**Hand-over note: supermarket chain, after the store visit**

The chain wants a self-driving robot that cleans the shop floor during opening hours. It also offers shoppers goods from a tray and shows advertising on a screen. Night cleaning costs them staff, and a plain cleaner earns nothing by day.

**What they asked for**
- 2,000 a year for at least three years, at a works cost of about €4,000.
- Hard indoor floors, wet with detergent, and ramps up to 8 degrees.
- Pass a 600 mm gap, turn round in an 800 mm aisle and park in a bay 650 mm deep. No taller than 1,600 mm and no heavier than 70 kg without water and goods.
- Scrub and dry at least 300 mm per pass, pick up crumbs, and sweep right up to the shelf plinth on one side.
- At least 9 litres of clean water, and room on board for all of it when dirty. Tanks come out by hand.
- At least 0.7 m/s. 3.5 hours of work per charge at an average 290 W, and recharged within 2 hours.
- 6 kg of goods on at least 300 x 300 mm, between 0.9 and 1.15 m above the floor. A screen of at least 14 inches above them.
- While it stands on a level floor, a shopper may push anywhere up to its top with 50 N and it must not tip.
- It stops short of stairs. One failed contact must not defeat the emergency stop. One person can push a stopped or switched-off robot clear.

**Must mate with** their charging docks: 25.6 V nominal, 27 A, two sprung contacts 44 mm apart and 175 mm above the floor.

**Our means:** assembly hall, sheet-metal and welding shop, machine shop and coating line. Regular suppliers cover plastics, rubber, castings, forgings, extrusions, springs, circuit boards, drives and sensors.

The designer's answer:

**Loads first**

I take 63 kg for the robot, 6 kg of goods and 10 kg of water: 79 kg, or 775 N. An 8 degree ramp asks 775 × sin 8° = 108 N. On 140 mm wheels that is 108 × 0.07 / 2 = 3.8 N m each. Bought hub servos give 5 N m rated and 12 N m peak, with a spring-applied 8 N m brake. At 109 rpm they run 0.8 m/s. They need no gearbox or chain, which leaves the middle of the base to the battery.

The harder load is the shopper's 50 N near the top of a narrow, tall machine. Heavy things go low and the upper structure stays light.

**Keeping five wheels on a ramp without a swaying screen**

Drive wheels near the middle let the robot turn on the spot, with castors ahead and behind. On a rigid frame this fails at a ramp's foot. With the front castor 221 mm ahead of the drive wheels and the rear ones 178 mm behind, the drive wheels would hang 221 × tan 8° × 178/399 = 14 mm in the air. Sprung wheels would reach the floor, but the screen would sway on the springs.

So each side gets a bogie: a milled aluminium arm with the drive wheel in front and a castor behind, turning on a 16 mm stainless cross shaft. It swings 6.2 degrees each way; I estimate that the ramp needs 5.8. Both faces of the arm carry a cable groove, so one part serves left and right.

The price is stability. A running robot stands on two pivots and the front castor. With the empty robot's centre of mass estimated at 20 mm behind the base's middle, the pivots lie only 85 mm further back, and 618 N × 85 / 1,304 = 40 N against the middle of the screen lifts the front castor. When it stands on a level floor, a sprung 10 mm bolt therefore drops into each arm. The base then stands on its outer wheels. The nearest tipping line, from front castor to drive wheel, is 122 mm away, and it takes 618 × 122 / 1,419 = 53 N at the very top. If all 775 N stood on one rear castor, its bolt would carry 775 × 99/67 = 1,150 N; it is rated for 2,000 N.

**Cleaning in half a metre of length**

A disc brush 300 mm wide takes 300 mm of length and leaves crumbs lying. A 60 mm roller, 330 long, takes a fifth of that and throws crumbs into a debris tray behind it. Skids carry the deck once the bristles have given 2.5 mm.

The deck weighs about 31 N and its two springs add 0.7 N/mm × 28 mm × 2 = 39 N. At a friction of 0.4, the roller needs 70 × 0.4 × 0.03 = 0.84 N m. A 0.32 N m motor through a 3:1 toothed belt gives about 0.9 N m after losses, at 1,000 rpm. The side brush has 0.35 N m, or 4.7 N at its 75 mm tips, which reach 11 mm beyond the uprights.

Deck and squeegee hang on pivoted links. Each has the same 200 N self-locking actuator, hung from a pin in slots. Drawn in, it lifts its tool 20 mm; run out, it leaves the tool floating 10 mm each way. The curved squeegee spans the full body width and hangs on two magnets, so it breaks away when it snags and comes off by hand.

**Water, battery and the way out for both**

290 W for 3.5 h is 1,015 Wh. A lithium iron phosphate pack of 25.6 V and 40 Ah holds 1,024 Wh, and 27 A fills it in about 1.5 h. It stands low between the wheels, with the tanks on a steel shelf above. The waste tank lifts out first; the clean tank then slides forward and follows. The clean tank can be filled in place.

One blower serves both tools through a diverter valve. Straight stretch hoses take up the lift, and a stainless duct carries the squeegee's air round the battery.

**Carrying tray and screen**

A single mast behind the tanks would stand where the lid has to swing. Two uprights beside the body leave the top open, and a bridge and a crossbar tie them together. They are tapered channels of 2.5 mm aluminium, closed on the inside by 2 mm steel covers. In steel the two channels would weigh about 3.5 kg more. An extrusion cannot taper.

The rear of the tray lies under the screen, so the tray slides out 175 mm. Then 6 kg acts 322 mm ahead of the crossbar: 59 × 0.322 = 19 N m, or about 220 N on each of its four M5 screws. A latch holds the tray while the robot drives.

**Making 2,000 a year for €4,000**

Shells are injection moulded in PC-ABS. If a mould costs €30,000, three years' output carries €5 per piece. Thermoforming saves tooling, but every shell would need trimming and separate screw bosses. The shells need draft, 3 mm walls and leaning shut-off edges.

The frame is laser-cut, folded steel with tabs that locate the plates for welding. At this volume it needs no casting tools. Parts in the wet are mostly glass-filled nylon, acetal or stainless steel; the plates and yokes of deck and squeegee are powder-coated steel. The hollow clean tank is rotation moulded in HDPE, because its tool costs far less than a blow mould. Motors, actuators, slides, hinges, sensors and castors are bought.

**Cables, stopping and pushing**

Leads to screen and tray run inside uprights and bridge, and those to arch and lid plug into couplers on the shelf. Each wheel's lead lies in its arm's groove and bends freely up through a split grommet.

The stop button has two contacts, each feeding its own relay; the relays sit in series, so either cuts all drives and the brakes close. A rocker switch in the rear door opens brakes and arm bolts from a separate fused supply.

**Order of assembly and service**

The welded frame takes front castor and sensors, then deck, cross shaft and squeegee yoke, then the bogies. Bumper, rear guard and squeegee follow, then the shelf with blower and duct, the boards, the front shell and the flanks. The uprights bolt on from inside, through the flanks, before door and shoulder close the body. Battery, tanks, lid, tray and screen come next, and roller and debris tray last.

In service, one yellow wing screw frees the end plate, and the roller slides out to the left under the bumper. The debris tray pulls out the same way. The battery comes out once both tanks and its cover are off.

**Check against the brief**

- Gap, aisle, bay: met. With brush tips it is 449 mm wide and about 557 long, and sweeps a 718 mm circle.
- Height 1,419 mm: met. Mass, an estimated 63 kg, or 68 kg with the ballast named below: to be weighed.
- Scrubbing width 330 mm and reach to the plinth: met. Drying and picking up crumbs: to be tested. The debris tray holds only 0.5 litre to its sill, and scrubbing itself stops 67 mm inside the brush side.
- Clean water, about 10 litres: met. Room for all of it dirty: missed. The level sensor stops work at about 8.5 litres. The waste tank must grow at the clean tank's cost, to 18.5 / 2 = 9.2 litres each, and a trial fill must show that both hold 9. Tanks out by hand: met for the waste tank, which has a folding handle; to be tested for the clean tank, which has none and needs a strap.
- 0.8 m/s: met.
- Ramp: torque met with deck and squeegee lifted, at 3.8 × 84 / 79 = 4.0 N m with the ballast; grip to be tested. With an estimated 40% of the weight on the tyres, they need a friction of 108 / (0.4 × 775) = 0.35 on a wet ramp.
- 3.5 hours: to be tested. The pack leaves 9 Wh over, and the reserve for the brake release comes out of that. Blower and roller at full rating alone draw 300 W.
- Recharge in 1.5 h and dock contacts: met.
- Goods: met, about 358 x 354 mm inside, with the tray floor at 1,017 mm. Screen, 15.6 inches: met.
- 50 N push while standing: missed in the worst case, by estimate. It takes 53 N empty and about 51 N with the loaded tray drawn out, but only about 48 N if the goods then lie 80 mm to one side. Ballast of 5 kg low beside and behind the battery must add 49 × 122 / 1,419 = 4 N, which makes the robot 68 kg. That leaves only 2 N over, so a pull test must confirm it with the goods in a front corner of the drawn tray; if it fails, the tray must open less far. A moving robot takes less, so it must stop and bolt its arms before a shopper comes within reach.
- Stairs: to be tested. The sensors see the floor about 230 mm ahead of the front castor, and I estimate 150 mm to stop on a dry floor. At the ramp's friction of 0.35 it takes 0.8² / (2 × 0.4 × 0.35 × 9.81) = 0.23 m, so its map and, should it lose its place, its lower depth camera must slow it to 0.4 m/s near stairs, which takes 0.06 m.
- Emergency stop with one failed contact: met by the circuit.
- Pushing it clear: met, except when the pack has cut itself off. Then it must be charged or changed first. For that case the release switch needs a small battery of its own, and a key, which all shop staff carry, must keep children from freeing the robot on a ramp.
- €4,000: not costed. The moulded shells, welded sheet frame, rotation-moulded tank, common arms and common actuators serve it.

**Still free to tip, slide or stick**

The model that follows has none of these changes yet. All of them hold up its release.

design.py (build123d, millimetres) builds the pieces and their assembly, and ends with product, the parts list, where each made piece names the folder of its shop programs. Its other words: bodies: what moves as one, the first standing still; joins: how the copies of a body hold; joints: a tree, each at 0 in the pose drawn; stops: copies that meet at the end of a range; loops: pins that close a linkage; couples: gears, screws, belts and cables; rolls: how it runs on the floor; springs: their two ends; cables: drawn only; order: each copy with the way it comes from, and how far; show: about six seconds of the product at work; along: threaded on before the wire is fixed; carries: the load of its use; yearly: how many are made in a year; spec: the ratings, loads, sizes and flows of such a product; drives: what moves each axis; tools: tool points with their payload. Part 1 of 6:

FILE: design.py
"""Shop floor-cleaning robot with a display arch. It drives toward -y; its own left is +x."""

import functools
import math

from build123d import *


X, Y, Z = Vector(1, 0, 0), Vector(0, 1, 0), Vector(0, 0, 1)
SIDES = (1, -1)  # left, right
CUT, KEEP = Mode.SUBTRACT, Mode.INTERSECT
ON_BASE = (Align.CENTER, Align.CENTER, Align.MIN)
FAR = 700  # reach of a trimming cut

# ---------------------------------------------------------------- shop sizes
WALL = 3  # moulded shells
PLATE, FRAME_T = 3, 4  # steel of the yokes; steel of the frame, which carries M4 threads
DRAFT, PIN_DRAFT = 1, 0.6
SHUT_OFF = 3.5  # lean of an edge at which a mould's halves shut on each other
ROOT, THIN_ROOT = WALL / 2, 1.2  # inside corners of mouldings; of those with walls to 2.5
SEAM = 0.6  # gap between shells
TAB, TAB_PLAY = 20, 0.3  # tabs that locate the frame's plates for welding
CLEAR = {3: 3.4, 4: 4.5, 5: 5.5, 6: 6.6, 10: 10.5}  # clearance holes
PILOT, PILOT_GF = {4.2: 3.3}, {3.5: 2.9, 4.2: 3.5}  # holes for thread-forming screws, in PC-ABS and in glass-filled nylon
PRESS = 0.08  # interference of a seat in plastic
REBATE, LAP, GLUE, PANE_GAP = 1.6, 3, 0.1, 0.5  # a pane's seat: depth, width, bond line, and room round its edge for the gate's stub

# ---------------------------------------------------------------- skin
# A plan is: half width, front, rear, radii of nose, side and tail, radii of the front and rear corners.
WAIST = 20  # where the body is widest
BODY = (193, -246, 254, 330, 800, 400, 75, 115)
BUMPER = (198, -268, 254, 380, 3000, 400, 60, 115)
RUB_RAIL = (201, -270, 254, 420, 3000, 400, 60, 115)
SKIRT = (184, -254, 254, 380, 3000, 400, 52, 115)
GUARD, GUARD_WAIST = (218, -270, 270, 380, 1200, 300, 60, 130), 67
HEM, FLANK_Z = (132.5, PIN_DRAFT), 32  # lower edges: height in the middle and slope of the front shell's, height of the flanks'
CREASE = (448, 8)  # height in the middle, slope
FLANK_SEAM = ((-39, FLANK_Z), (-58, 440))  # y, z
DOOR_HALF = 70
SHOULDER_TOP = 513
# Rows of a loft: height in the middle, slope, half width, front, rear, front and rear corner radius.
SHOULDER_ROWS = [(448.6, 8, 193, -248, 256, 75, 115), (455, 7.9, 191, -237, 255, 74, 114), (462, 7.4, 189, -228, 253, 72, 113), (472, 6.2, 185, -222, 251, 70, 111),
                 (485, 4.3, 180, -219, 248, 68, 109), (499, 2.2, 175, -217, 244, 66, 107), (SHOULDER_TOP, 0, 169, -215, 240, 64, 105)]
LID_Z, LID_TOP, LID_SLOPE = 514, 549, 2.5
LID_ROWS = [(LID_Z, 0, 169, -216, 212, 64, 100), (543, LID_SLOPE, 164, -214, 209, 62, 98), (547, LID_SLOPE, 162, -212, 207, 60, 96), (LID_TOP, LID_SLOPE, 158, -208, 203, 56, 92)]
PANEL_T, PANEL_INSET = 3, 6
# A window is: middle across, height of the middle, width, height, corner radius.
FRONT_WINDOW = (0, 364, 118, 45, 5)
RECESS, RECESS_BACK = (0, 463, 134, 59, 6), -180
SIDE_WINDOW = (-146, 474, 52, 48, 6)
LIGHT_WINDOW, LIGHT_SEAT, LIGHT_T = (-7, 297, 13, 262, 5), 190.9, 1.5
BUMPER_WINDOW = (78, 84, 100, 33, 5)
BUMPER_Z, BUMPER_END = (52, 111), -48
RUB_TOP, RUB_END = 64, -180  # the rail runs round the front corners; behind it the sides end at its top, clear of roller and debris tray
SLIT_Z, SLIT_T = (112, 140), 2
SKIRT_Z, SKIRT_X = (28, 51), (-115, 160)
SKIRT_NOTCHES, SKIRT_NOTCH_H = [(-34, 16), (0, 40), (34, 16)], 9  # middle and width
GUARD_Z, GUARD_LEDGE = (32, 120), 36
TURRET_AT, STOP_AT, BUTTON_AT, GRIP_AT = (0, 124), (-85, 135), (68, 145), (0, 11)  # on the lid
GRIP, GRIP_DEEP = (42, 25), 25  # half axes
GRIP_LAP, GRIP_ROOT = 2.2, 0.8  # its flange on the panel, and the round under this
PEDESTAL, PEDESTAL_H, TURRET_D, TURRET_H = 64, 12, 60, 50
EYE_AT, LAMP_AT, EYE_D, LAMP_D = [(s * 11, -216, 528) for s in SIDES], (28, -216, 528), 8, 4

# ---------------------------------------------------------------- frame
FLOOR_Z = 131  # underside of the chassis plate
FLOOR_TOP = FLOOR_Z + FRAME_T
BOX_HALF, BOX_Y, BOX_Z, BOX_HEEL = 104, (-30, 199), 28, 92  # battery box, outside; its floor ends ahead of the squeegee
BOX_ARCH = (122, 76)  # from here its walls run on over the squeegee and carry the arm locks
BATTERY, BATTERY_Y = (190, 112, 218), 29
BATTERY_PAD, PAD_X = (20, 100, 10), 75  # foam, squeezed to 7 between the battery and its cover
FRAME_X, FRAME_Y, FRAME_TOP = 175, (-72, 118), 440  # side frames, inner face
BULKHEAD_Y, BULKHEAD_HALF, BULKHEAD_TOP = -195, 145, 400  # rear face
POST_Y, POST_HALF, POST_TOP = 240, 45, 490  # rear post, front face
SEAT_HALF, SEAT_Y, SEAT_Z = 55, 178, (455, 502)  # hinge bracket
CASTOR_TOP = 64
NOSE_Y, NOSE_HALF, NOSE_TOP = -176, 105, CASTOR_TOP + FRAME_T  # nose bracket, front of its wall
SHELF_Z, SHELF_Y, SHELF_LIP = 252, (-162, 235), 28
SHELF_TOP = SHELF_Z + FRAME_T
SHELF_HATCH, PLUG_WAY = (-32, 112), (82, -88)  # the battery lifts out through it; width and front edge of the tongue where it is unplugged
HATCH_T, HATCH_LAP = 2, 5  # the cover over the hatch
LEDGE_Z, LEDGE_X, LEDGE_Y = 455, 141, (-72, 37)  # brackets that carry the shoulder
BOX_TABS, FRAME_TABS, CROSS_TABS, POST_TABS = (-10, 55), (-55, 95), (-75, 75), (-16, 16)

# ---------------------------------------------------------------- running gear
# Each swing arm is a bogie with a drive wheel in front and a castor behind. The running robot rides on the two pivots and the front castor, so all five wheels bear, and nothing is sprung.
WHEEL_D, WHEEL_W, WHEEL_X, WHEEL_Y = 140, 42, 132, 26  # inner face
WHEEL_Z = WHEEL_D / 2
WHEEL_WELL, WHEEL_GAP, WELL_HIGH = (24, 104), (3, 5), 19  # opening in chassis and side frame: middle and length, gaps inside and outside the tyre, which floats by 1.5, and height
BRAKE_D, BRAKE_L = 76, 10  # cap over the brake in the hub
AXLE_D, AXLE_FLAT = 16, 6.5
PIVOT_Y, PIVOT_Z, PIVOT_D = 105, 96, 16  # cross shaft
ARM_X, ARM_W, ARM_R, ARM_EYE, ARM_TOP = 110, 20, 16.5, 16, 106  # swing arms
ARM_MID = ARM_X + ARM_W / 2
SET_SCREW_X = (5, 15)  # across a swing arm
LEAD_GROOVE, LEAD_ANGLE = (8, 7), 35  # width and depth of the open groove for a motor's lead
BUFFER, BUFFER_SPAN = 15, 86  # rubber stops, ahead of the pivot and behind it
WHEEL_TRAVEL = 6.2  # each way; the foot and the crest of an 8 degree ramp take 5.8
CLIP_X, CLIP_GROOVE = ARM_X + ARM_W + 1.2, (12, 1.35)  # DIN 6799 size 12
SHAFT_HALF, SHAFT_LEAD = 138, (3, 1)  # length and depth of the cone that finds the bores
CASTOR_AT, CASTOR_D, TRAIL = [(0, -208), *[(s * ARM_MID, PIVOT_Y + BUFFER_SPAN) for s in SIDES]], 50, 13
CASTOR_STEM = 20
LINK_X = BOX_HALF + 1.5
# When the brakes close on a level floor, a sprung pin drops into each arm. The standing robot then rests on all five wheels as one body, and a shopper can lean on screen or tray.
LOCK_AT, LOCK_PIN, LOCK_HOLE, LOCK_STROKE = (172, 92), 10, 11.5, 10
LOCK_NOSE, LOCK_PITCH, LOCK_FLANGE = 15, 38, 3

# ---------------------------------------------------------------- brush deck
ROLLER_Y, ROLLER_D, ROLLER_X = -122, 60, (-152, 178)
ROLLER_Z = ROLLER_D / 2
CORE_D, CORE_WALL, PLUG_L, DOG_AF, CROSS_PIN = 30, 2, 24, 12, 19
DECK_X, DECK_R, DECK_Z = (-154, 179), 35, 12
EAR_Y, EAR_Z, EAR_T, INSERT_D = 41.5, 50, 3.4, 5  # screws of the end plates, from the roller's axis
ROOF_Z, ROOF_SLOPE = 74, 15  # over the debris tray
END_FOOT, END_TOP = 9, 62  # the end plates; the left one, the roller and the debris tray come out sideways under the bumper
SKID_T, SKID_Z, SKID_SET = 5, (2.5, 22), 3  # the skids land when the bristles have given 2.5, and are set higher as these wear
SKID_Y, SKID_SCREW_Y, SKID_SCREW_Z = ((-184, -88), (-112, -60)), ((-146, -100), (-89, -69)), 16  # left, right
LIP_T, LIP_Z = 1.5, (0.5, 20.5)  # rubber lip behind the roller
BAY_HALF, BAY_REAR, CATCH_X = 128, -41, 20  # rear wall of the debris bay, between the tyres
BIN_X, BIN_Y, BIN_TOP, BIN_WALL, SILL_Z = (-148, 177), (-97.5, -46.5), END_TOP, 1.8, 54  # debris tray at its rim; it fills the room between roller and tyres
BIN_FOOT, BIN_LEAN = -84.7, 28  # its front, which leans out over the roller from the axis up
DRAIN_SLOT, DRAIN_PITCH, DRAINS = (1.2, 12), 30, 10  # water runs out of its floor to the squeegee
BIN_DRAINS = [(sum(BIN_X) / 2 + (k - (DRAINS - 1) / 2) * DRAIN_PITCH, -66) for k in range(DRAINS)]
PULL_X, PULL_W, PULL_H = 191, 34, 26  # its pull, behind the end plate
GUIDE_X, GUIDE_T, GUIDE_FRONT, GUIDE_TOP = (-152, 178), 1.5, -86.5, 26  # the plate that it slides on
PEG_D, PEG_Z = 5, 21  # it clocks the end plate
DECK_PORT, DECK_PORT_D = (70, -64), 32
YOKE_Z, YOKE_Y, YOKE_HOLE = 76, (-97, -38), 11
JETS, JET_PITCH, JET_Y, JET_Z = 11, 30, -145, 64
JET_D, JET_SLOT = 5, 7  # the middle jet locates the bar in a round hole; the others sit in slots along it
JET_AT = [(sum(ROLLER_X) / 2 + (k - (JETS - 1) / 2) * JET_PITCH, JET_Y) for k in range(JETS)]
PULLEY_TEETH, BELT_PITCH, BELT_W, BELT_SPAN, PULLEY_X = (36, 12), 3, 9, 60.4, -160.5  # HTD 3M belt, 195 long: it bears 100 N and pulls 56
MOTOR_Z, BELT_SET = ROLLER_Z + BELT_SPAN, 1  # the motor slides by this each way to tighten the belt
COVER_R, COVER_TOP, COVER_DEEP = 21.5, 82, 21
# An actuator hangs from a pin in two slots. It lifts its tool off the slots' lower ends; run out by FLOAT, it leaves the tool on the floor under its springs, free by as much each way.
LIFT, FLOAT = 20, 10
LIFT_PIN_Z, LIFT_SPAN, LIFT_PIN_L = 91, 130, 55  # lower pins; between the pins as a tool meets the floor; upper pins
FLOAT_SPRING = dict(wire=1.1, outer=9, active_coils=42, free_length=62, fitted_length=80)  # a pair pulls 40 N at work
SPRING_X, SPACER_L = 21.8, 5  # from an actuator's axis to its springs; each hook hangs between two spacers

# ---------------------------------------------------------------- squeegee
SWEEP_R, SWEEP_Y, SWEEP_W, SWEEP_Z = 900, 132, 26, (10, 28)
SWEEP_ANGLE, BLADE_ANGLE, BOLT_ANGLES, BOLT_Z = 12.5, 13.8, (-11.7, -7.1, -2.4, 2.4, 7.1, 11.7), 19
BLADE_T, BLADE_H, STRIP_T, STRIP_Z = 3, 26, 1.5, (12, 26)
SWEEP_PIVOT, SWEEP_PORT_D, SWEEP_YOKE_Y = (-18, 53), 25, (114, 146)
MAGNET, MAGNET_ANGLE, PEG_ANGLE, SWEEP_PEG = (25, 7), 5.4, 4.3, (7, 12)  # two pot magnets hold the squeegee under its yoke, and two pegs locate it
SWEEP_YOKE_Z, SPIGOT_L = SWEEP_Z[1] + MAGNET[1], 22
SEAL_T, SEAL_SHUT = 4, 3  # foam ring on the port, free and fitted
FENDER_ANGLE, FENDER_D = 13.4, 20  # corner rollers
LIFT_AT = [(0, ROLLER_Y, LIFT_PIN_Z), (-50, SWEEP_Y, LIFT_PIN_Z)]  # lower pins
LIFT_HALF = 12  # from an actuator's axis to its two posts

# ---------------------------------------------------------------- side brush
# It sits on its motor's shaft inside the bumper's corner. Only the tufts reach lower than the 20 mm from which the robot sees an obstacle.
BRUSH_AT, BRUSH_TURN, BRUSH_R = (-155, -212), 12, 75  # the tufts end just ahead of the roller
TUFTS, TUFT_D, TUFT_DIP, TUFT_ROOT = 14, 3, 45, (13, 30.5)  # radius and height of the roots
HUB_R, HUB_Z, HUB_WALL = 20, (22.5, 36), 2.5
BRUSH_PLATE_Z, BRUSH_PLATE_W, HANGER_SPAN, HANGER_PITCH = 43, 38, 61, 24
GEAR_MOTOR_TURN, GEAR_MOTOR_HOLES = 42, [(-0.75, s * 13.4) for s in SIDES]  # its body lies off the shaft, away from the corner

# ---------------------------------------------------------------- bumper guides
BUMP_TRAVEL, BUMP_ROD, BUMP_TAB_Y, BUMP_LUG = 5, (45, 90), -238, (164, -68)
BUMP_TAB_X, BUMP_PIN, BUMP_POST = (37, 68), 5, 18
BUMP_KEY_X, BUMP_ROD_PLAY = (37, 51), 1.6  # keys in the nose bracket take a knock from the side before the rods do
BUMP_SPRING = dict(wire=0.8, outer=9, active_coils=20, free_length=78, fitted_length=NOSE_Y - BUMP_TAB_Y)
SENSOR_AT, SENSOR_PITCH = [(s * 62, -214) for s in SIDES], 22
EDGE_AT, EDGE_TOE, EDGE_DIP, EDGE_PITCH = (88, -233), 20, 25, 14  # close behind the bumper's panes, they see the floor 230 ahead of the castor and in line with the wheels; a stop takes 150
REAR_SENSOR_AT = (0, 222)
LIDAR_AT = (0, -208)

# ---------------------------------------------------------------- water and air
WASTE, WASTE_Y, WASTE_TOP = (266, 205, 40), -57.5, 497  # width, length, corner radius at the rim
WASTE_RIM, SEAL_BEAD = 5, (2, 1.4)  # the rim's overhang; width and height of the bead that presses the foam, with 90 N
# The tank is carried by a bail on its own rim, so that it hangs level and the lid bears nothing. The bail folds down on the lid's ribs.
BAIL_D, BAIL_HALF, BAIL_REACH, BAIL_R, BAIL_Z = 10, 117.5, 100, 50, 521
BAIL_END, BAIL_FLAT, BAIL_HOLE, BAIL_EAR = 10, 26, 6.2, (30, 4)  # past its pin; pressed flat; width and thickness of the tank's ears
LEAF_W, LEAF_T, LEAF_LUG = 28, 0.5, (12, 1.5)  # the lid's two leaf latches; width and height of the lugs that they snap over
BLOWER_AT, RISER_BORE = (-85, -112), 33
RISER_AT, RISER_TOPS = [DECK_PORT, BLOWER_AT], (453, 478)  # inlet, suction
FULL_Z, CAGE_X = 444, 44
EXHAUST_AT, SILENCER_D, SILENCER_Z = (-70, -60), 42, (122, 204)  # the blower's air leaves under the chassis
CLEAN, CLEAN_Y, CLEAN_Z, CLEAN_WALL = (138, -246, 234, 330, 5000, 400, 75, 45), 52, (SHELF_TOP + HATCH_T, 490), 3.5  # 10 l
NECK_AT, NECK_D, NECK_TOP, DRAIN_AT = (45, 105), 62, 500, (105, 112)
SUMP_AT, SUMP_D, SUMP_DEEP = [(s * 85, 180) for s in SIDES], 50, 7  # they locate the clean tank in the shelf
TANK_WAY, TANK_SHIFT = (-167, 162), 80  # the shoulder's hatch; with the waste tank out, the clean tank slides forward and lifts out too
LEVEL_SENSOR = (24, 20, 14)
LEVEL_AT = [(WASTE[0] / 2 + 13.5, -34, FULL_Z - LEVEL_SENSOR[2] / 2), (CLEAN[0] + 13, 104, SHELF_TOP)]  # waste tank full, clean tank empty
DUCT_D, DUCT_X, DUCT_Z, DUCT_R, DUCT_FOOT = 25, 125, 222, 43, 150
DUCT_CLIP = (DUCT_X, 30, SHELF_TOP)
VALVE_Y = (-90, -38)
PUMP_AT, SOLENOID_AT = (-10, 200), (-128, 150)

# ---------------------------------------------------------------- electronics
BOARD, BOARD_Z, BOARD_STAND = (170, 95), (222, 327), 12  # power board, control board
CARRIER_Y, CARRIER_WAY = BULKHEAD_Y - FRAME_T - PLATE, (BOARD[0] + 8, BOARD_Z[1] - BOARD_Z[0] + BOARD[1] + 9)  # front of the boards' carrier; its opening in the bulkhead
BOARD_HOLES = [(u * 80, v * 42.5) for u in SIDES for v in SIDES] + [(16, v * 36) for v in SIDES]
HOOD_Z, HOOD_HALF, HOOD_DEEP, HOOD_T = (168, 381), 95, 30, 1
UNIT_Y, UNIT_Z = (-45, 69), (156, 230)  # computer and wheel driver on the side frames
ARCH_LEAD, LIGHT_LEAD = (40, 305), (LIGHT_WINDOW[0], 240)  # y, z of the cable ways in the side frames
LID_LEAD = (-78, 182)
# The leads of arch and lid plug into couplers on the shelf, which a hand reaches before the tanks go in.
COUPLERS, COUPLER_Z = {"arch": (150, 76), "arch data": (-150, 92), "lid": (-150, -70), "turret": (-150, 118), "colour camera": (-150, 144)}, (SHELF_Z - 2, SHELF_TOP + 10)
# Plugs at the boards' short edges: side of the robot, height over the board's middle.
POWER_PLUGS = {"battery": (1, -25), "wheel supply": (1, -2), "arch": (1, 20), "brake supply": (1, 33), "roller": (-1, -27), "blower": (-1, -9), "computer supply": (-1, 8), "lid": (-1, 26)}
CONTROL_PINS = ({"deck lift": 5, "left nose": 5, "pump": 2, "diverter": 2, "wheel CAN": 3, "left side": 4, "levels": 4},
                {"side brush": 2, "right nose": 5, "squeegee lift": 5, "water valve": 2, "computer CAN": 3, "rear drop": 3, "right side": 4})  # from the bottom up
CONTROL_ROOM = [[2.5 * pins + 4 if "lift" in name else 2 * pins + 3.5 for name, pins in row.items()] for row in CONTROL_PINS]  # the lifts have wider plugs and CAN has finer ones, which fit no sensor's socket
CONTROL_PLUGS = {name: (s, sum(room[:k]) + (room[k] - sum(room)) / 2) for s, row, room in zip(SIDES, CONTROL_PINS, CONTROL_ROOM) for k, name in enumerate(row)}
LINK_PLUG = 39  # the headers of the ribbon between the boards, from their middles
SOCKET_D, SOCKET_L = 11, 6  # round keyed sockets of the cased units
UNIT_SOCKET_X, UNIT_SOCKET_Z = 15, (167, 180, 193, 206, 219)
BATTERY_SOCKETS = [(34, -1, 232), (-8, 1, 230), (8, 1, 230), (40, 1, 240)]  # x, front or rear, z: supply, two for charging, CAN
HINGE_Y, HINGE_Z, HINGE_X, LID_OPEN = 217, 518, 36, 100

# ---------------------------------------------------------------- arch
UPRIGHT_X, UPRIGHT_T, UPRIGHT_Z = 194, 25, (130, 1142)  # inner face, thickness
UPRIGHT_FRONT, UPRIGHT_REAR = (8, 62), 126  # front edge at foot and top
CHANNEL_T, COVER_T = 2.5, 2
EDGE_BREAK = 0.3  # brushed onto their cut edges before the coat
BLOCK_DEEP = UPRIGHT_T - CHANNEL_T - COVER_T
FOOT, FOOT_AT, FOOT_PITCH = (30, 45), [(80, 310), (80, 408)], 24
BAR, BAR_Y, BAR_Z = (50, 20), 87, 968
BLOCK, BLOCK_AT, BLOCK_PITCH = (25, 60), [(80, 190), (96, 743), (BAR_Y, BAR_Z)], 22
SPIGOT, SPIGOT_AT = (20, 40, 85), (100, 1111)
SPARE_HOLES = [(y, z) for z in range(610, 900, 55) for y in (72, 112)]  # two rows of plain holes
BRIDGE_TOP, BRIDGE_R, BRIDGE_WALL = 1268, 82.5, 2
BRIDGE_Y, BRIDGE_W = (UPRIGHT_FRONT[1] + UPRIGHT_REAR) / 2, UPRIGHT_REAR - UPRIGHT_FRONT[1]
TRAY, TRAY_Y, TRAY_Z, TRAY_FLOOR, TRAY_CORNERS = (364, 360), -60, (996, 1068), 1014, (45, 80)
TRAY_BEAD = (1.5, 3)  # width, height
TRAY_SENSOR, TRAY_SENSOR_AT, TRAY_SENSOR_LEAD = (14, 64, 9), (69, 1034), (69, 1055)  # on the left upright; the robot stands while the tray is out
ARM_HALF, ARM_Y, ARM_Z = 98, (-130, 120), BAR_Z + BAR[1] / 2  # tray arm
SLIDE, SLIDE_Z, SLIDE_TRAVEL, SLIDE_HOLES = (10, 250, 27), 999, 175, (-100, 60)
RUNNER_T, RUNNER_Z, RUNNER_REAR = 2, 985, 92
RUNNER_HALF = ARM_HALF - PLATE - SLIDE[0]
PAWL_AT, PAWL_OPEN, STRIKE_TOP = (RUNNER_REAR + 14, 996), 18, 998  # the latch pivots level with its load, so that a knock cannot open it
SCREEN, SCREEN_AT, SCREEN_LEAN = (372, 241), (0, 51, 1304), 17
CASE_DEEP, CASE_WALL, HUMP, HUMP_V, HUMP_DEEP = 11, 2.2, (250, 116), 43, 32
VESA = [(u * 37.5, 47 + v * 37.5) for u in SIDES for v in SIDES]  # VESA 75
PLAYER_WAY, STROBE_V = (0, 27, 36, 30, 4), 62  # the window over the media computer's sockets
PLAYER_SOCKETS = [((9, 21), SOCKET_D), ((-9, 21), SOCKET_D), ((0, 28), 5), ((0, 37), 5)]  # supply, data, tray sensor, strobe
FOOT_T = 5  # foot of the strobe and of the catch

# ---------------------------------------------------------------- where the screws sit
BATTERY_SCREWS = [(s * 110, 47, SHELF_TOP + HATCH_T) for s in SIDES]  # between the tanks
SHELL_SCREWS = [(s * 107, BULKHEAD_Y, z) for s in SIDES for z in (275, 385)]
FLANK_WELLS = [(100, 165), (100, 235), (45, 360)]
DOOR_SCREWS = [(s * 35, POST_Y + FRAME_T + 2.5, z) for s in SIDES for z in (235, 420)]
SEAT_SCREWS = [(s * x, POST_Y + FRAME_T, 474) for s in SIDES for x in (12, 34)]
STUD_AT, STUD_SEAT = [(s * 22, 253, 175) for s in SIDES], 249.5
RELEASE_AT, RELEASE_D, RELEASE_PANEL = (0, 253, 208), 20, 2.2  # the brake release switch, on a flat seat in the door
SHOULDER_SCREWS = [(s * 153, y, LEDGE_Z + WALL) for s in SIDES for y in (-55, 20)]
LEDGE_HOLES, SHELF_HOLES = [(-44, 430), (9, 430)], [(-36, 271), (32, 271), (100, 271)]
UNIT_HOLES, UNIT_EAR = [(y - s * 6, z) for y, s in zip(UNIT_Y, SIDES) for z in (164, 196)], 4  # reached through the battery's hatch
GUARD_SCREWS = [(s * x, y, FLOOR_TOP) for s in SIDES for x, y in ((165, 108), (58, 226))]
SKIRT_SCREWS = [(s * 86, -224, SKIRT_Z[1] - WALL) for s in SIDES]
SENSOR_SCREWS = [(x + s * SENSOR_PITCH / 2, y, CASTOR_TOP - 12) for x, y in SENSOR_AT for s in SIDES]
REAR_SENSOR_SCREWS = [(REAR_SENSOR_AT[0] + s * SENSOR_PITCH / 2, REAR_SENSOR_AT[1], FLOOR_Z - 12) for s in SIDES]
EDGE_PLACES = [Location((s * EDGE_AT[0], EDGE_AT[1], NOSE_TOP), (0, 0, s * EDGE_TOE)) for s in SIDES]
EDGE_SCREWS = [tuple((place * Location((t * EDGE_PITCH / 2, 0, -FRAME_T))).position) for place in EDGE_PLACES for t in SIDES]
ANCHORS = [(x + s * SPRING_X, y, FLOOR_TOP) for x, y, z in LIFT_AT for s in SIDES]
ANCHOR_EYE = LIFT_PIN_Z + LIFT_SPAN + 3 + FLOAT_SPRING["wire"] / 2 - FLOAT_SPRING["fitted_length"] - FLOOR_TOP
LIDAR_SCREWS = [(s * 16, LIDAR_AT[1] - 4, FLOOR_TOP) for s in SIDES]
CAMERA_SCREWS = [(s * 22.5, CARRIER_Y + PLATE, FRONT_WINDOW[1]) for s in SIDES]
CARRIER_SCREWS = [(s * 98, CARRIER_Y, z) for s in SIDES for z in (230, 320)]
COWL_SCREWS = [(s * 22.5, RECESS_BACK + 2, RECESS[1] + 6) for s in SIDES]
BOARD_POSTS = [(-u, CARRIER_Y, z + v) for z in BOARD_Z for u, v in BOARD_HOLES]
HOOD_SCREWS = [(s * 70, BULKHEAD_Y + HOOD_T, z) for s in SIDES for z in (HOOD_Z[0] - 9, HOOD_Z[1] + 9)]
PUMP_SCREWS = [(x + s * dx, y + s * dy, FLOOR_TOP + 3) for (x, y), dx, dy in ((PUMP_AT, 30, 24), (SOLENOID_AT, 20, 0)) for s in SIDES]
BLOWER_SCREWS = [(BLOWER_AT[0] + s * 27, BLOWER_AT[1] + t * 27, SHELF_TOP) for s in SIDES for t in SIDES]
VALVE_SCREWS = [(DECK_PORT[0] + 34, DECK_PORT[1] + t * 16, SHELF_TOP) for t in SIDES]
YOKE_SCREWS = [(x, y, YOKE_Z + PLATE) for x in (-70, 30) for y in (-84, -56)]
GUIDE_SCREWS = [(x, BAY_REAR + 2.5, DECK_Z - GUIDE_T) for x in (-110, -20, 110)]
EAR_AT = [(ROLLER_Y + s * EAR_Y, EAR_Z) for s in (-1, 1)]  # the end plate has only the first
PEG_AT, END_FRONT = (EAR_AT[0][0], PEG_Z), EAR_AT[0][0] - 7.5
MOTOR_HOLES = [(ROLLER_Y + s * 12.5, MOTOR_Z) for s in SIDES]
COVER_HOLES = [(ROLLER_Y + s * 16.5, 74) for s in SIDES]
SKID_HOLES = [[(y, SKID_SCREW_Z) for y in ys] for ys in SKID_SCREW_Y]
LOCK_HOLES = [(LOCK_AT[0] + s * LOCK_PITCH / 2, LOCK_AT[1]) for s in SIDES]
HINGE_FIXED = [(s * HINGE_X + t * 11, HINGE_Y - y, SHOULDER_TOP + 4) for s in SIDES for t in SIDES for y in (13, 31)]
HINGE_MOVING = [(s * HINGE_X + t * 11, HINGE_Y - y, LID_Z + 10) for s in SIDES for t in SIDES for y in (22, 44)]
LEAF_HOLES, LID_RIB_Z = [(WASTE[0] / 2 - 6, s * 9) for s in SIDES], 15  # on the waste tank's lid
LID_RIBS = (-92, -55, -18, 18, 55, 92)  # they carry the 530 N of full suction
TURRET_HOLES = [(TURRET_AT[0] + s * 17, TURRET_AT[1] + t * 17) for s in SIDES for t in SIDES]
TRAY_SCREWS = [(s * 55, y, RUNNER_Z) for s in SIDES for y in (-110, 35)]
CATCH_SCREWS = [(s * 16, RUNNER_REAR + 23, ARM_Z + PLATE + FOOT_T) for s in SIDES]
STROBE_HOLES = [(s * 23, STROBE_V) for s in SIDES]


# ================================================================ features
def level(z, slope=0):
    """A plane at height z that rises toward the back."""
    return Plane.XY.offset(z).rotated((slope, 0, 0))


def across(x):
    """A side view at x: y to the right, z up."""
    return Plane.YZ.offset(x)


def ahead(y):
    """A front view at y: x to the right, z up, looking along +y."""
    return Plane.XZ.offset(-y)


def at_x(x, spots):
    return [(x, y, z) for y, z in spots]


def at_z(z, spots):
    return [(p[0], p[1], z) for p in spots]


def at_y(y, spots):
    return [(p[0], y, p[-1]) for p in spots]


def facing(at, way):
    return Location(Plane(at, z_dir=way))


def block(xs, ys, zs, mode=Mode.ADD):
    with Locations(tuple(sum(span) / 2 for span in (xs, ys, zs))):
        Box(*(abs(b - a) for a, b in (xs, ys, zs)), mode=mode)


def rods(places, way, d, length, draft=0, mode=Mode.ADD):
    """Round bosses that start at the places with diameter d; with draft they narrow on the way."""
    with Locations(*[facing(p, way) for p in places]):
        if draft:
            Cone(d / 2, d / 2 - length * math.tan(math.radians(draft)), length, align=ON_BASE, mode=mode)
        else:
            Cylinder(d / 2, length, align=ON_BASE, mode=mode)


def holes(places, way, d, depth, draft=0):
    rods(places, way, d, depth, draft, CUT)


def turned(profile):
    """Revolves (diameter, z) points about z."""
    with BuildSketch(Plane.XZ) as section:
        Polygon(*[(d / 2, z) for d, z in profile], align=None)
    revolve(section.sketch, Axis.Z)


def tapered(plane, size, height, draft=DRAFT, mode=Mode.ADD):
    """A rounded block (length, width, radius) that narrows as it rises from the plane."""
    less = abs(height) * math.tan(math.radians(draft))
    ends = []
    for rise, inset in ((0, 0), (height, less)):
        with BuildSketch(plane.offset(rise)) as end:
            RectangleRounded(size[0] - 2 * inset, size[1] - 2 * inset, size[2] - inset)
        ends.append(end.sketch.face())
    loft(ends, ruled=True, mode=mode)


def rounded(solid, way, r):
    """The solid with the edges rounded of the end that lies furthest along way."""
    with BuildPart() as blended:
        add(solid)
        fillet(blended.faces().sort_by(Axis((0, 0, 0), way))[-1].edges(), r)
    return blended.part


def dish(plane, size, height, draft, r):
    """A tapered block whose far end is rounded."""
    with BuildPart() as solid:
        tapered(plane, size, height, draft)
    return rounded(solid.part, plane.z_dir * height, r)


def folded(plane, path, t, length, radius=None):
    """Sheet of thickness t whose middle follows the path in the plane, with an inner radius at each bend."""
    points = [Vector(p) for p in path]
    ways = [(b - a).normalized() for a, b in zip(points, points[1:])]
    pairs = list(zip([ways[0], *ways], [*ways, ways[-1]]))
    mitres = [Z.cross(a + b) * (t / 2 / (1 + a.dot(b))) for a, b in pairs]
    with BuildSketch() as section:
        with BuildLine():
            Polyline(*[p + m for p, m in zip(points, mitres)], *[p - m for p, m in zip(points[::-1], mitres[::-1])], close=True)
        make_face()
        for p, m, (a, b) in list(zip(points, mitres, pairs))[1:-1]:
            inward = m * math.copysign(1, a.cross(b).Z)
            for corner, r in ((p + inward, radius or t), (p - inward, (radius or t) + t)):
                fillet(section.vertices().sort_by_distance(corner)[0], r)
    extrude(plane * section.sketch, length, dir=plane.z_dir)


@functools.cache
def plan(sizes, inset=0, waist=WAIST):
    """An outline of eight tangent arcs, seen from above."""
    half, front, rear, nose, side, tail, front_r, rear_r = sizes
    nose_c, side_c, tail_c = Vector(0, front + nose), Vector(half - side, waist), Vector(0, rear - tail)

    def corner(centre, big, r, way):
        a, b, span = big - r, side - r, (side_c - centre).length
        along, u = (a * a - b * b + span * span) / (2 * span), (side_c - centre) / span
        return max((centre + u * along + Z.cross(u) * s * math.sqrt(a * a - along * along) for s in SIDES), key=lambda p: way * p.Y)

    fore, aft = corner(nose_c, nose, front_r, -1), corner(tail_c, tail, rear_r, 1)
    ends = [c + (c - big).normalized() * (r - inset) for c, big, r in ((fore, nose_c, front_r), (fore, side_c, front_r), (aft, side_c, rear_r), (aft, tail_c, rear_r))]
    ends += [Vector(-p.X, p.Y) for p in ends[::-1]]
    with BuildSketch() as outline:
        with BuildLine():
            for k, r in enumerate((front_r, side, rear_r, tail, rear_r, side, front_r, nose)):
                RadiusArc(ends[k], ends[(k + 1) % 8], inset - r)
        make_face()
    return outline.face()


@functools.cache
def band(sizes, z0, z1, inset=0, draft=0, waist=WAIST):
    """A plan raised from z0 to z1."""
    with BuildPart() as solid:
        if draft:
            loft([level(z0) * plan(sizes, inset, waist), level(z1) * plan(sizes, inset + (z1 - z0) * math.tan(math.radians(draft)), waist)], ruled=True)
        else:
            extrude(level(z0) * plan(sizes, inset, waist), z1 - z0, dir=Z)
    return solid.part


def row_plan(row, inset=0):
    return plan((*row[2:5], *BODY[3:6], *row[5:]), inset)


def body_skin(inset=0):
    return band(BODY, 0, 600, inset)


@functools.cache
def shoulder_skin(inset=0):
    """The shoulder's outer body, or one that lies deeper by inset and is open below."""
    rows = [level(row[0] - (inset if row[0] == SHOULDER_TOP else 0.6 * inset), row[1]) * row_plan(row, 0.9 * inset) for row in SHOULDER_ROWS]
    with BuildPart() as solid:
        loft(rows)
    return solid.part


@functools.cache
def lid_skin(inset=0):
    """The lid's outer body, or the room under its top."""
    rows = [(LID_Z - 1, *LID_ROWS[0][1:]), (LID_TOP - PANEL_T - inset, *LID_ROWS[1][1:])] if inset else LID_ROWS
    with BuildPart() as solid:
        loft([level(*row[:2]) * row_plan(row, inset) for row in rows], ruled=True)
    return solid.part


def bumper_skin(inset=0):
    lean = math.tan(math.radians(DRAFT))
    return band(BUMPER, BUMPER_Z[0] - 10, BUMPER_Z[1] + 10, inset - 10 * lean, DRAFT)


def window(sizes, way, inset=0, start=100, end=330):
    """The prism of a window that looks along way."""
    u, z, wide, high, r = sizes
    with BuildPart() as prism:
        with BuildSketch(Plane(way * start + (X if way.Y else Y) * u + Z * z, x_dir=Z, z_dir=way)):
            RectangleRounded(high - 2 * inset, wide - 2 * inset, r - inset)
        extrude(amount=end - start)
    return prism.part


def pane_seat(skin, sizes, way):
    """An opening with a rebate on the outside."""
    with BuildPart() as seat:
        add(window(sizes, way))
        add(skin(REBATE), mode=CUT)
        add(window(sizes, way, LAP))
    return seat.part


def pane(skin, sizes, way):
    add(window(sizes, way, PANE_GAP))
    add(skin(0.1), mode=KEEP)
    add(skin(REBATE - GLUE), mode=CUT)


def seam_plane(shift=0):
    """Between front shell and flanks; it looks to the back."""
    (y0, z0), (y1, z1) = FLANK_SEAM
    return Plane((0, y0 + shift, z0), x_dir=X, z_dir=(0, z1 - z0, y0 - y1))


LID_PLANE = level(LID_TOP, LID_SLOPE)
BRUSH_PLACE = Location((*BRUSH_AT, 0), (0, 0, BRUSH_TURN))
SCREEN_PLACE = Location(SCREEN_AT, (90 - SCREEN_LEAN, 0, 0))
SWEEP_PLACE = Location((0, SWEEP_Y - SWEEP_R, 0))
GEAR_MOTOR_PLACE = BRUSH_PLACE * Location((0, 0, BRUSH_PLATE_Z + PLATE), (0, 0, GEAR_MOTOR_TURN))
HANGERS = [(HANGER_SPAN, s * HANGER_PITCH / 2) for s in SIDES]
HANGER_AT = [tuple((BRUSH_PLACE * Location((x, y, 0))).position)[:2] for x, y in HANGERS]


# ================================================================ shells
def make_front_shell():
    with BuildPart() as shell:
        add(body_skin())
        add(body_skin(WALL), mode=CUT)
        with BuildPart():  # bosses for the bulkhead
            rods(at_y(BULKHEAD_Y - FRAME_T, SHELL_SCREWS), -Y, 8, 40, -PIN_DRAFT)
            add(body_skin(1), mode=KEEP)
        holes(at_y(BULKHEAD_Y - FRAME_T, SHELL_SCREWS), -Y, PILOT[4.2], 25, PIN_DRAFT)
        split(bisect_by=seam_plane(-SEAM / 2), keep=Keep.BOTTOM)
        split(bisect_by=level(*CREASE), keep=Keep.BOTTOM)
        split(bisect_by=level(*HEM), keep=Keep.TOP)
        add(pane_seat(body_skin, FRONT_WINDOW, -Y), mode=CUT)
    return shell.part


def make_front_pane():
    with BuildPart() as glass:
        pane(body_skin, FRONT_WINDOW, -Y)
    return glass.part


def notch(plane, u, z, wide, high, deep, slope=75):
    """A prism with drafted sides that stands on z."""
    with BuildPart() as prism:
        with BuildSketch(plane):
            with Locations((u, z)):
                Trapezoid(wide, high, slope, align=(Align.CENTER, Align.MIN))
        extrude(amount=deep)
    return prism.part


def bumper_end(z):
    return Plane((0, BUMPER_END, z), x_dir=X, z_dir=Y.rotate(Axis.X, SHUT_OFF))


def slit_band(inset):
    return band(BODY, *SLIT_Z, WALL - 0.1 + inset, PIN_DRAFT)


def slit_notch():
    return notch(across(-220), ROLLER_Y - 3, SLIT_Z[0], 62, 18, 80)  # the belt cover rises into it


def make_lidar_window():
    """Black, but clear to the front lidar's infrared; it closes the slit over the bumper."""
    with BuildPart() as strip:
        add(slit_band(0))
        add(slit_band(SLIT_T), mode=CUT)
        split(bisect_by=bumper_end(SLIT_Z[0]), keep=Keep.BOTTOM)
        add(slit_notch(), mode=CUT)
    return strip.part


@functools.cache
def make_left_flank():
    seat = FRAME_X + FRAME_T
    with BuildPart() as flank:
        add(body_skin())
        add(body_skin(WALL), mode=CUT)
        with BuildPart():  # screw wells, which the upright hides
            rods(at_x(seat, FLANK_WELLS), X, 14, 20, -2)
            add(body_skin(1), mode=KEEP)
        holes(at_x(seat + 2.5, FLANK_WELLS), X, 9.5, 20, -2)
        holes(at_x(seat, FLANK_WELLS), X, CLEAR[4], 3)
        block((DOOR_HALF + SEAM, FAR), (-FAR, FAR), (FLANK_Z, FAR), KEEP)
        block((0, FAR), (GUARD_WAIST - SEAM, FAR), (0, GUARD_Z[1] + 1), CUT)
        split(bisect_by=seam_plane(SEAM / 2), keep=Keep.TOP)
        split(bisect_by=level(*CREASE), keep=Keep.BOTTOM)
        add(window(LIGHT_WINDOW, X, 0, LIGHT_SEAT), mode=CUT)
        add(window(LIGHT_WINDOW, X, LAP), mode=CUT)
        for y, z in FOOT_AT:  # the arch's feet pass here
            add(window((y, z, FOOT[0] + 4, FOOT[1] + 4, 3), X), mode=CUT)
        holes(at_x(seat, [ARCH_LEAD]), X, 21, 20)
    return flank.part


def make_right_flank():
    with BuildPart() as flank:
        mirror(make_left_flank(), Plane.YZ)
    return flank.part


def make_light_lens():
    with BuildPart() as lens:
        with BuildSketch():
            RectangleRounded(LIGHT_WINDOW[3] - 0.6, LIGHT_WINDOW[2] - 0.6, LIGHT_WINDOW[4] - 0.3)
        extrude(amount=LIGHT_T)
    return lens.part


def make_rear_door():
    seat = POST_Y + FRAME_T
    with BuildPart() as door:
        add(body_skin())
        add(body_skin(WALL), mode=CUT)
        with BuildPart():
            rods(at_y(seat, DOOR_SCREWS), Y, 14, 15, -2)
            rods(at_y(STUD_SEAT, STUD_AT), Y, 22, 6, -5)
            add(body_skin(1), mode=KEEP)
        holes(DOOR_SCREWS, Y, 9.5, 15, -2)
        holes(at_y(seat, DOOR_SCREWS), Y, CLEAR[4], 3)
        holes(STUD_AT, Y, 19, 5, -5)
        holes(STUD_AT, -Y, CLEAR[6], 4)
        holes([RELEASE_AT], Y, RELEASE_D + 8, 5, -5)
        holes([RELEASE_AT], -Y, RELEASE_D, 4)
        block((-DOOR_HALF, DOOR_HALF), (0, FAR), (GUARD_Z[1] + 1, FAR), KEEP)
        split(bisect_by=level(*CREASE), keep=Keep.BOTTOM)
        with BuildSketch(ahead(POST_Y)):  # vents
            with Locations((0, 152)):
                with GridLocations(112, 10, 2, 5):
                    SlotOverall(16, 4)
        extrude(amount=-20, mode=CUT)
    return door.part


def side_seats():
    return [pane_seat(shoulder_skin, SIDE_WINDOW, X * s) for s in SIDES]


def shoulder_room():
    """A flat cove fills the corner between the leaning walls and the top, and runs out in the sloping back."""
    half, front, rear, *corners = SHOULDER_ROWS[-1][2:]
    top, deep, lean = SHOULDER_TOP - WALL, 110, 56
    with BuildPart() as room:
        add(shoulder_skin(WALL))
        add(band((half, front, rear + 20, *BODY[3:6], *corners), top - deep, top + 1, WALL + 1 - deep * math.tan(math.radians(lean)), lean), mode=KEEP)
    return room.part


def make_shoulder():
    deep = SHOULDER_TOP - LEDGE_Z
    with BuildPart() as shoulder:
        add(shoulder_skin())
        add(shoulder_room(), mode=CUT)
        add(window(RECESS, -Y), mode=CUT)
        add(side_seats(), mode=CUT)
        rods(at_z(LEDGE_Z, SHOULDER_SCREWS), Z, 14, deep - 1, -DRAFT)  # screw wells under the lid
        holes(SHOULDER_SCREWS, Z, 9.5, deep, -DRAFT)
        holes(SHOULDER_SCREWS, -Z, CLEAR[4], WALL)
        rods(at_z(SEAT_Z[1], HINGE_FIXED), Z, 9.5, SHOULDER_TOP - SEAT_Z[1] - 1, -DRAFT)  # they stand on the hinge bracket
        holes(at_z(SEAT_Z[1], HINGE_FIXED), Z, CLEAR[4] + 0.3, SHOULDER_TOP - SEAT_Z[1], PIN_DRAFT)
        with BuildSketch(level(SHOULDER_TOP)):  # hatch and cable way
            with Locations((0, sum(TANK_WAY) / 2)):
                RectangleRounded(WASTE[0] + 14, TANK_WAY[1] - TANK_WAY[0], WASTE[2] + 7)
            with Locations((0, WASTE_Y)):  # the tank's latches and ears pass here
                RectangleRounded(WASTE[0] + 21, LEAF_W + 12, 3)
                RectangleRounded(2 * BAIL_EAR[0], 2 * BAIL_HALF + 15, 8)
            with Locations(LID_LEAD):
                SlotOverall(30, 16)
        extrude(amount=-WALL - 0.5, mode=CUT)
    return shoulder.part


SIDE_SENSOR_AT = (146, *SIDE_WINDOW[:2])


@functools.cache
def make_left_side_pane():
    with BuildPart() as glass:
        pane(shoulder_skin, SIDE_WINDOW, X)
        with BuildPart():  # socket of the range sensor
            rods([SIDE_SENSOR_AT], X, 15, 30, -DRAFT)
            add(shoulder_skin(0.8), mode=KEEP)
        with BuildPart(mode=CUT):
            rods([SIDE_SENSOR_AT], X, 12.2, 30, 0.5)
            add(shoulder_skin(REBATE + GLUE), mode=KEEP)
    return glass.part


def make_right_side_pane():
    with BuildPart() as glass:
        mirror(make_left_side_pane(), Plane.YZ)
    return glass.part


def cowl_room(inset):
    u, z, wide, high, r = RECESS
    with BuildPart() as room:
        tapered(Plane((u, RECESS_BACK + 2 - inset, z), x_dir=X, z_dir=-Y), (wide - 1.1 - 2 * inset, high - 1.1 - 2 * inset, r - 0.5 - inset), 60, -PIN_DRAFT)
    return rounded(room.part, Y, THIN_ROOT + 2 - inset)


def make_camera_cowl():
    with BuildPart() as cowl:
        add(cowl_room(0))
        add(cowl_room(2), mode=CUT)
        add(shoulder_skin(0.1), mode=KEEP)
        holes(COWL_SCREWS, -Y, CLEAR[3], 2)
        holes([(0, *COWL_SCREWS[0][1:])], -Y, 12, 2)  # for the camera's plug
    return cowl.part


def on_lid(spots, z=0):
    return [LID_PLANE.from_local_coords((x, y, z)) for x, y in spots]


def lid_openings(extra=0):
    with Locations(GRIP_AT):
        Ellipse(GRIP[0] - GRIP_LAP + extra, GRIP[1] - GRIP_LAP + extra)
    for spots, d in (([STOP_AT], 22.5), ([BUTTON_AT], 12.5), ([TURRET_AT], 20), (TURRET_HOLES, CLEAR[3] + 0.2)):
        with Locations(*spots):
            Circle(d / 2 + extra)


def hinge_notches():
    return [notch(ahead(HINGE_Y), s * HINGE_X, LID_Z, 45, 10, 16, 80) for s in SIDES]


def lid_groove():
    """Cores out the rim round the panel."""
    with BuildPart() as groove:
        for mode, insets in ((Mode.ADD, (-2.6, -1.5)), (CUT, (3.2, 2.8))):
            loft([LID_PLANE.offset(z) * row_plan(LID_ROWS[-1], inset) for z, inset in zip((-PANEL_T - WALL - 0.5, -WALL), insets)], ruled=True, mode=mode)
    return groove.part


def make_lid():
    leaf = HINGE_MOVING[0][2] + 4
    with BuildPart() as lid:
        add(lid_skin())
        add([lid_skin(WALL), lid_groove()], mode=CUT)
        loft([LID_PLANE.offset(z) * row_plan(LID_ROWS[-1], PANEL_INSET - more) for z, more in ((-PANEL_T, 0.3), (1, 0.7))], ruled=True, mode=CUT)
        with BuildPart():  # hinge bosses and ribs
            rods(at_z(leaf, HINGE_MOVING), Z, 8, 30, -PIN_DRAFT)
            for x, y, z in HINGE_MOVING[::2]:
                tapered(Plane((x, HINGE_Y - 55, leaf + 4)), (1.6, 110, 0.6), 26, -DRAFT)
            for y in (-130, -50, 70):
                with BuildSketch(across(-170)):
                    Polygon((y - 0.7, 528), (y + 0.7, 528), (y + 1.2, 560), (y - 1.2, 560), align=None)
                extrude(amount=340)
            add(lid_skin(1) + lid_groove(), mode=KEEP)
        holes(at_z(leaf, HINGE_MOVING), Z, PILOT[4.2], 22, PIN_DRAFT)
        add(hinge_notches(), mode=CUT)
        with BuildSketch(LID_PLANE.offset(-PANEL_T + 0.5)):
            lid_openings(0.2)
        extrude(amount=WALL + 1, dir=-Z, mode=CUT)
        holes(EYE_AT, Y, EYE_D, 8)
        holes([LAMP_AT], Y, LAMP_D, 8)
    return lid.part


def make_lid_panel():
    with BuildPart() as panel:
        with BuildSketch():
            add(row_plan(LID_ROWS[-1], PANEL_INSET))
            with BuildSketch(mode=CUT):
                lid_openings()
        extrude(amount=PANEL_T)
    return panel.part


def grip_bowl(inset):
    """Ellipses that follow a side line of (step inward, height), whose corners are round."""
    with BuildPart() as bowl:
        with BuildLine(mode=Mode.PRIVATE) as side:
            FilletPolyline((2.6, 2), (5, 6 - GRIP_DEEP), (10, inset - GRIP_DEEP), (14, inset - GRIP_DEEP), radius=THIN_ROOT + 2 - inset)
        for edge in side.edges().sort_by(Axis.X)[:-1]:
            for less, z, _ in edge.positions((0, 1) if edge.geom_type == GeomType.LINE else (0, 0.25, 0.5, 0.75, 1)):
                with BuildSketch(level(z)):
                    Ellipse(GRIP[0] - less - inset, GRIP[1] - less - inset)
            loft()
    return bowl.part


def grip_mouth():
    """The grip is open in front, where the fingers hook under the lid."""
    under = -PANEL_T - WALL
    with BuildPart() as mouth:
        with BuildSketch(across(-GRIP[0])):
            Polygon((-GRIP[1], under), (-11, under), (-5, -GRIP_DEEP - 1), (-GRIP[1], -GRIP_DEEP - 1), align=None)
        extrude(amount=2 * GRIP[0])
    return mouth.part

def make_lid_grip():
    with BuildPart() as grip:
        add(grip_bowl(0))
        split(bisect_by=level(1), keep=Keep.BOTTOM)
        with BuildSketch():
            Ellipse(*GRIP)
        extrude(amount=1.5)
        fillet(grip.faces().filter_by(Plane.XY).sort_by(Axis.Z)[1].inner_wires()[0].edges(), GRIP_ROOT)
        add([grip_bowl(2), grip_mouth()], mode=CUT)
    return grip.part


def make_pedestal():
    spots = [(x - TURRET_AT[0], y - TURRET_AT[1], 0) for x, y in TURRET_HOLES]
    with BuildPart() as pedestal:
        tapered(Plane.XY, (PEDESTAL + 2, PEDESTAL + 2, 16), PEDESTAL_H, 5)
        fillet(pedestal.edges().group_by(Axis.Z)[-1], 1.5)
        add(dish(Plane.XY, (PEDESTAL - 3, PEDESTAL - 3, 13.5), PEDESTAL_H - 2.5, 5, THIN_ROOT), mode=CUT)
        rods(spots, Z, 7, PEDESTAL_H - 1, -DRAFT)
        holes(spots, Z, CLEAR[3] + 0.2, PEDESTAL_H, PIN_DRAFT)
        holes([(0, 0, 0)], Z, 20, PEDESTAL_H)
    return pedestal.part


def bumper_seats():
    return [pane_seat(bumper_skin, (s * BUMPER_WINDOW[0], *BUMPER_WINDOW[1:]), -Y) for s in SIDES]


BUMP_RODS = [(s * BUMP_ROD[0], BUMP_TAB_Y - WALL, BUMP_ROD[1]) for s in SIDES]
BUMP_LUGS = [(s * BUMP_LUG[0], BUMP_LUG[1]) for s in SIDES]


def rub_rail(inset):
    with BuildPart() as rail:
        add(band(RUB_RAIL, BUMPER_Z[0], RUB_TOP - inset, inset, DRAFT))
        if not inset:
            fillet(rail.edges().group_by(Axis.Z)[-1], 1.5)
    return rail.part


def bumper_sides():
    return notch(across(-FAR / 2), RUB_END + FAR / 2, BUMPER_Z[0], FAR, RUB_TOP + 0.2 - BUMPER_Z[0], FAR)


def make_bumper():
    low, top = BUMPER_Z
    with BuildPart() as bumper:
        add(band(BUMPER, low, top, 0, DRAFT))
        fillet(bumper.edges().group_by(Axis.Z)[-1], 4)
        add(rub_rail(0))
        add([rounded(band(BUMPER, low, top - WALL, WALL, DRAFT), Z, ROOT), rub_rail(WALL), bumper_sides()], mode=CUT)
        with BuildSketch(level(top)):
            add(plan(BODY, 10))
            with Locations((-140, -125)):  # room for the belt cover
                RectangleRounded(84, 66, 8)
            with Locations(LIDAR_AT):
                Circle(34)
            with Locations(*[(x + math.copysign(11, x), y) for x, y in BUMP_LUGS]):  # guide lugs
                RectangleRounded(40, 28, 6, mode=CUT)
            with Locations(*[(x, y + 5 - BUMP_TRAVEL / 2) for x, y in BUMP_LUGS]):  # their slots are open behind, and slide on over the screws
                SlotOverall(19 + BUMP_TRAVEL, 7, rotation=90)
            with Locations(*[(x, y + 14) for x, y in BUMP_LUGS]):
                Rectangle(8, 8, rotation=45)
        extrude(amount=-WALL, mode=CUT)
        split(bisect_by=bumper_end(low), keep=Keep.BOTTOM)
        add(bumper_seats(), mode=CUT)
        for s in SIDES:  # tabs that the springs press and the bump sensors see; under a foot they land on the nose bracket
            tapered(Plane((s * sum(BUMP_TAB_X) / 2, BUMP_TAB_Y - WALL / 2, NOSE_TOP + 0.6)), (BUMP_TAB_X[1] - BUMP_TAB_X[0], WALL - 0.5, 0.6), top - NOSE_TOP - 2.6, -PIN_DRAFT)
            tapered(Plane((s * sum(BUMP_KEY_X) / 2, BUMP_TAB_Y - WALL / 2, NOSE_TOP + 0.6)), (BUMP_KEY_X[1] - BUMP_KEY_X[0] - 1.4, WALL - 0.5, 0.6), -FRAME_T - 0.6, PIN_DRAFT)
        holes(at_y(BUMP_TAB_Y + 1, BUMP_RODS), -Y, BUMP_PIN + BUMP_ROD_PLAY, 5)
    return bumper.part


@functools.cache
def make_left_bumper_pane():
    with BuildPart() as glass:
        pane(bumper_skin, BUMPER_WINDOW, -Y)
    return glass.part


def make_right_bumper_pane():
    with BuildPart() as glass:
        mirror(make_left_bumper_pane(), Plane.YZ)
    return glass.part


def skirt_span():
    with BuildPart() as span:
        tapered(Plane((sum(SKIRT_X) / 2, -240, SKIRT_Z[0])), (SKIRT_X[1] - SKIRT_X[0], 100, 2), SKIRT_Z[1] - SKIRT_Z[0], SHUT_OFF)
    return span.part


def skirt_notches():
    return [notch(ahead(SKIRT[1] + 8), x, SKIRT_Z[0], wide, SKIRT_NOTCH_H, 12, 80) for x, wide in SKIRT_NOTCHES]


def make_skirt():
    low, top = SKIRT_Z
    with BuildPart() as skirt:
        add(band(SKIRT, low, top, 0, DRAFT))
        add(rounded(band(SKIRT, low, top - WALL, 2.5, DRAFT), Z, THIN_ROOT), mode=CUT)
        with BuildSketch(level(top)):
            add(plan(SKIRT, 11))
            with Locations(*[(x, y - 6) for x, y, z in SKIRT_SCREWS]):  # lugs
                SlotOverall(26, 14, rotation=90, mode=CUT)
        extrude(amount=-WALL, mode=CUT)
        add(skirt_span(), mode=KEEP)
        add(skirt_notches(), mode=CUT)
        rods(at_z(top, SKIRT_SCREWS), Z, 9.5, CASTOR_TOP - top, DRAFT)
        holes(SKIRT_SCREWS, Z, CLEAR[4] + 0.3, 20, PIN_DRAFT)
    return skirt.part


def guard_front(inset):
    return Plane((0, GUARD_WAIST + inset, GUARD_Z[0]), x_dir=X, z_dir=(0, 60, -1))


def guard_notch():
    return notch(across(-FAR / 2), 110, GUARD_Z[0], 50, 17, FAR)  # the squeegee's ends rise into it


def guard_way():
    """The open room inside the ledge; the front walls end at it, behind the flanks."""
    low, top = GUARD_Z[0], GUARD_Z[1] - WALL
    return band(GUARD, low, top, GUARD_LEDGE - 1 - (top - low) * math.tan(math.radians(SHUT_OFF)), SHUT_OFF, GUARD_WAIST)


def make_rear_guard():
    low, top = GUARD_Z
    with BuildPart() as guard:
        add(band(GUARD, low, top, 0, DRAFT, GUARD_WAIST))
        split(bisect_by=guard_front(0), keep=Keep.TOP)
        fillet(guard.edges().group_by(Axis.Z)[-1], 4)
        with BuildPart(mode=CUT) as room:
            add(band(GUARD, low, top - WALL, WALL, DRAFT, GUARD_WAIST))
            split(bisect_by=guard_front(WALL), keep=Keep.TOP)
            fillet(room.edges().group_by(Axis.Z)[-1] + room.faces().sort_by(Axis.Y)[0].edges().group_by(Axis.Z)[1], ROOT)
        with BuildSketch(level(top)):
            add(plan(GUARD, GUARD_LEDGE, GUARD_WAIST))
            for x, y, z in GUARD_SCREWS:  # lugs
                with Locations((x * 1.06, y) if abs(x) > y else (x, y + 10)):
                    SlotOverall(36, 16, rotation=0 if abs(x) > y else 90, mode=CUT)
        extrude(amount=-WALL, mode=CUT)
        add([guard_way(), guard_notch()], mode=CUT)
        rods(at_z(top, GUARD_SCREWS), Z, 8.6, FLOOR_Z - top, DRAFT)
        holes(at_z(FLOOR_Z, GUARD_SCREWS), -Z, PILOT[4.2], 14, PIN_DRAFT)
    return guard.part


# ================================================================ frame: one steel weldment
def tabs(spots, z):
    with Locations(*[(u, z) for u in spots]):
        Rectangle(TAB, 2 * FRAME_T)


def circles(spots, d):
    with Locations(*[tuple(p) for p in spots]):
        Circle(d / 2, mode=CUT)
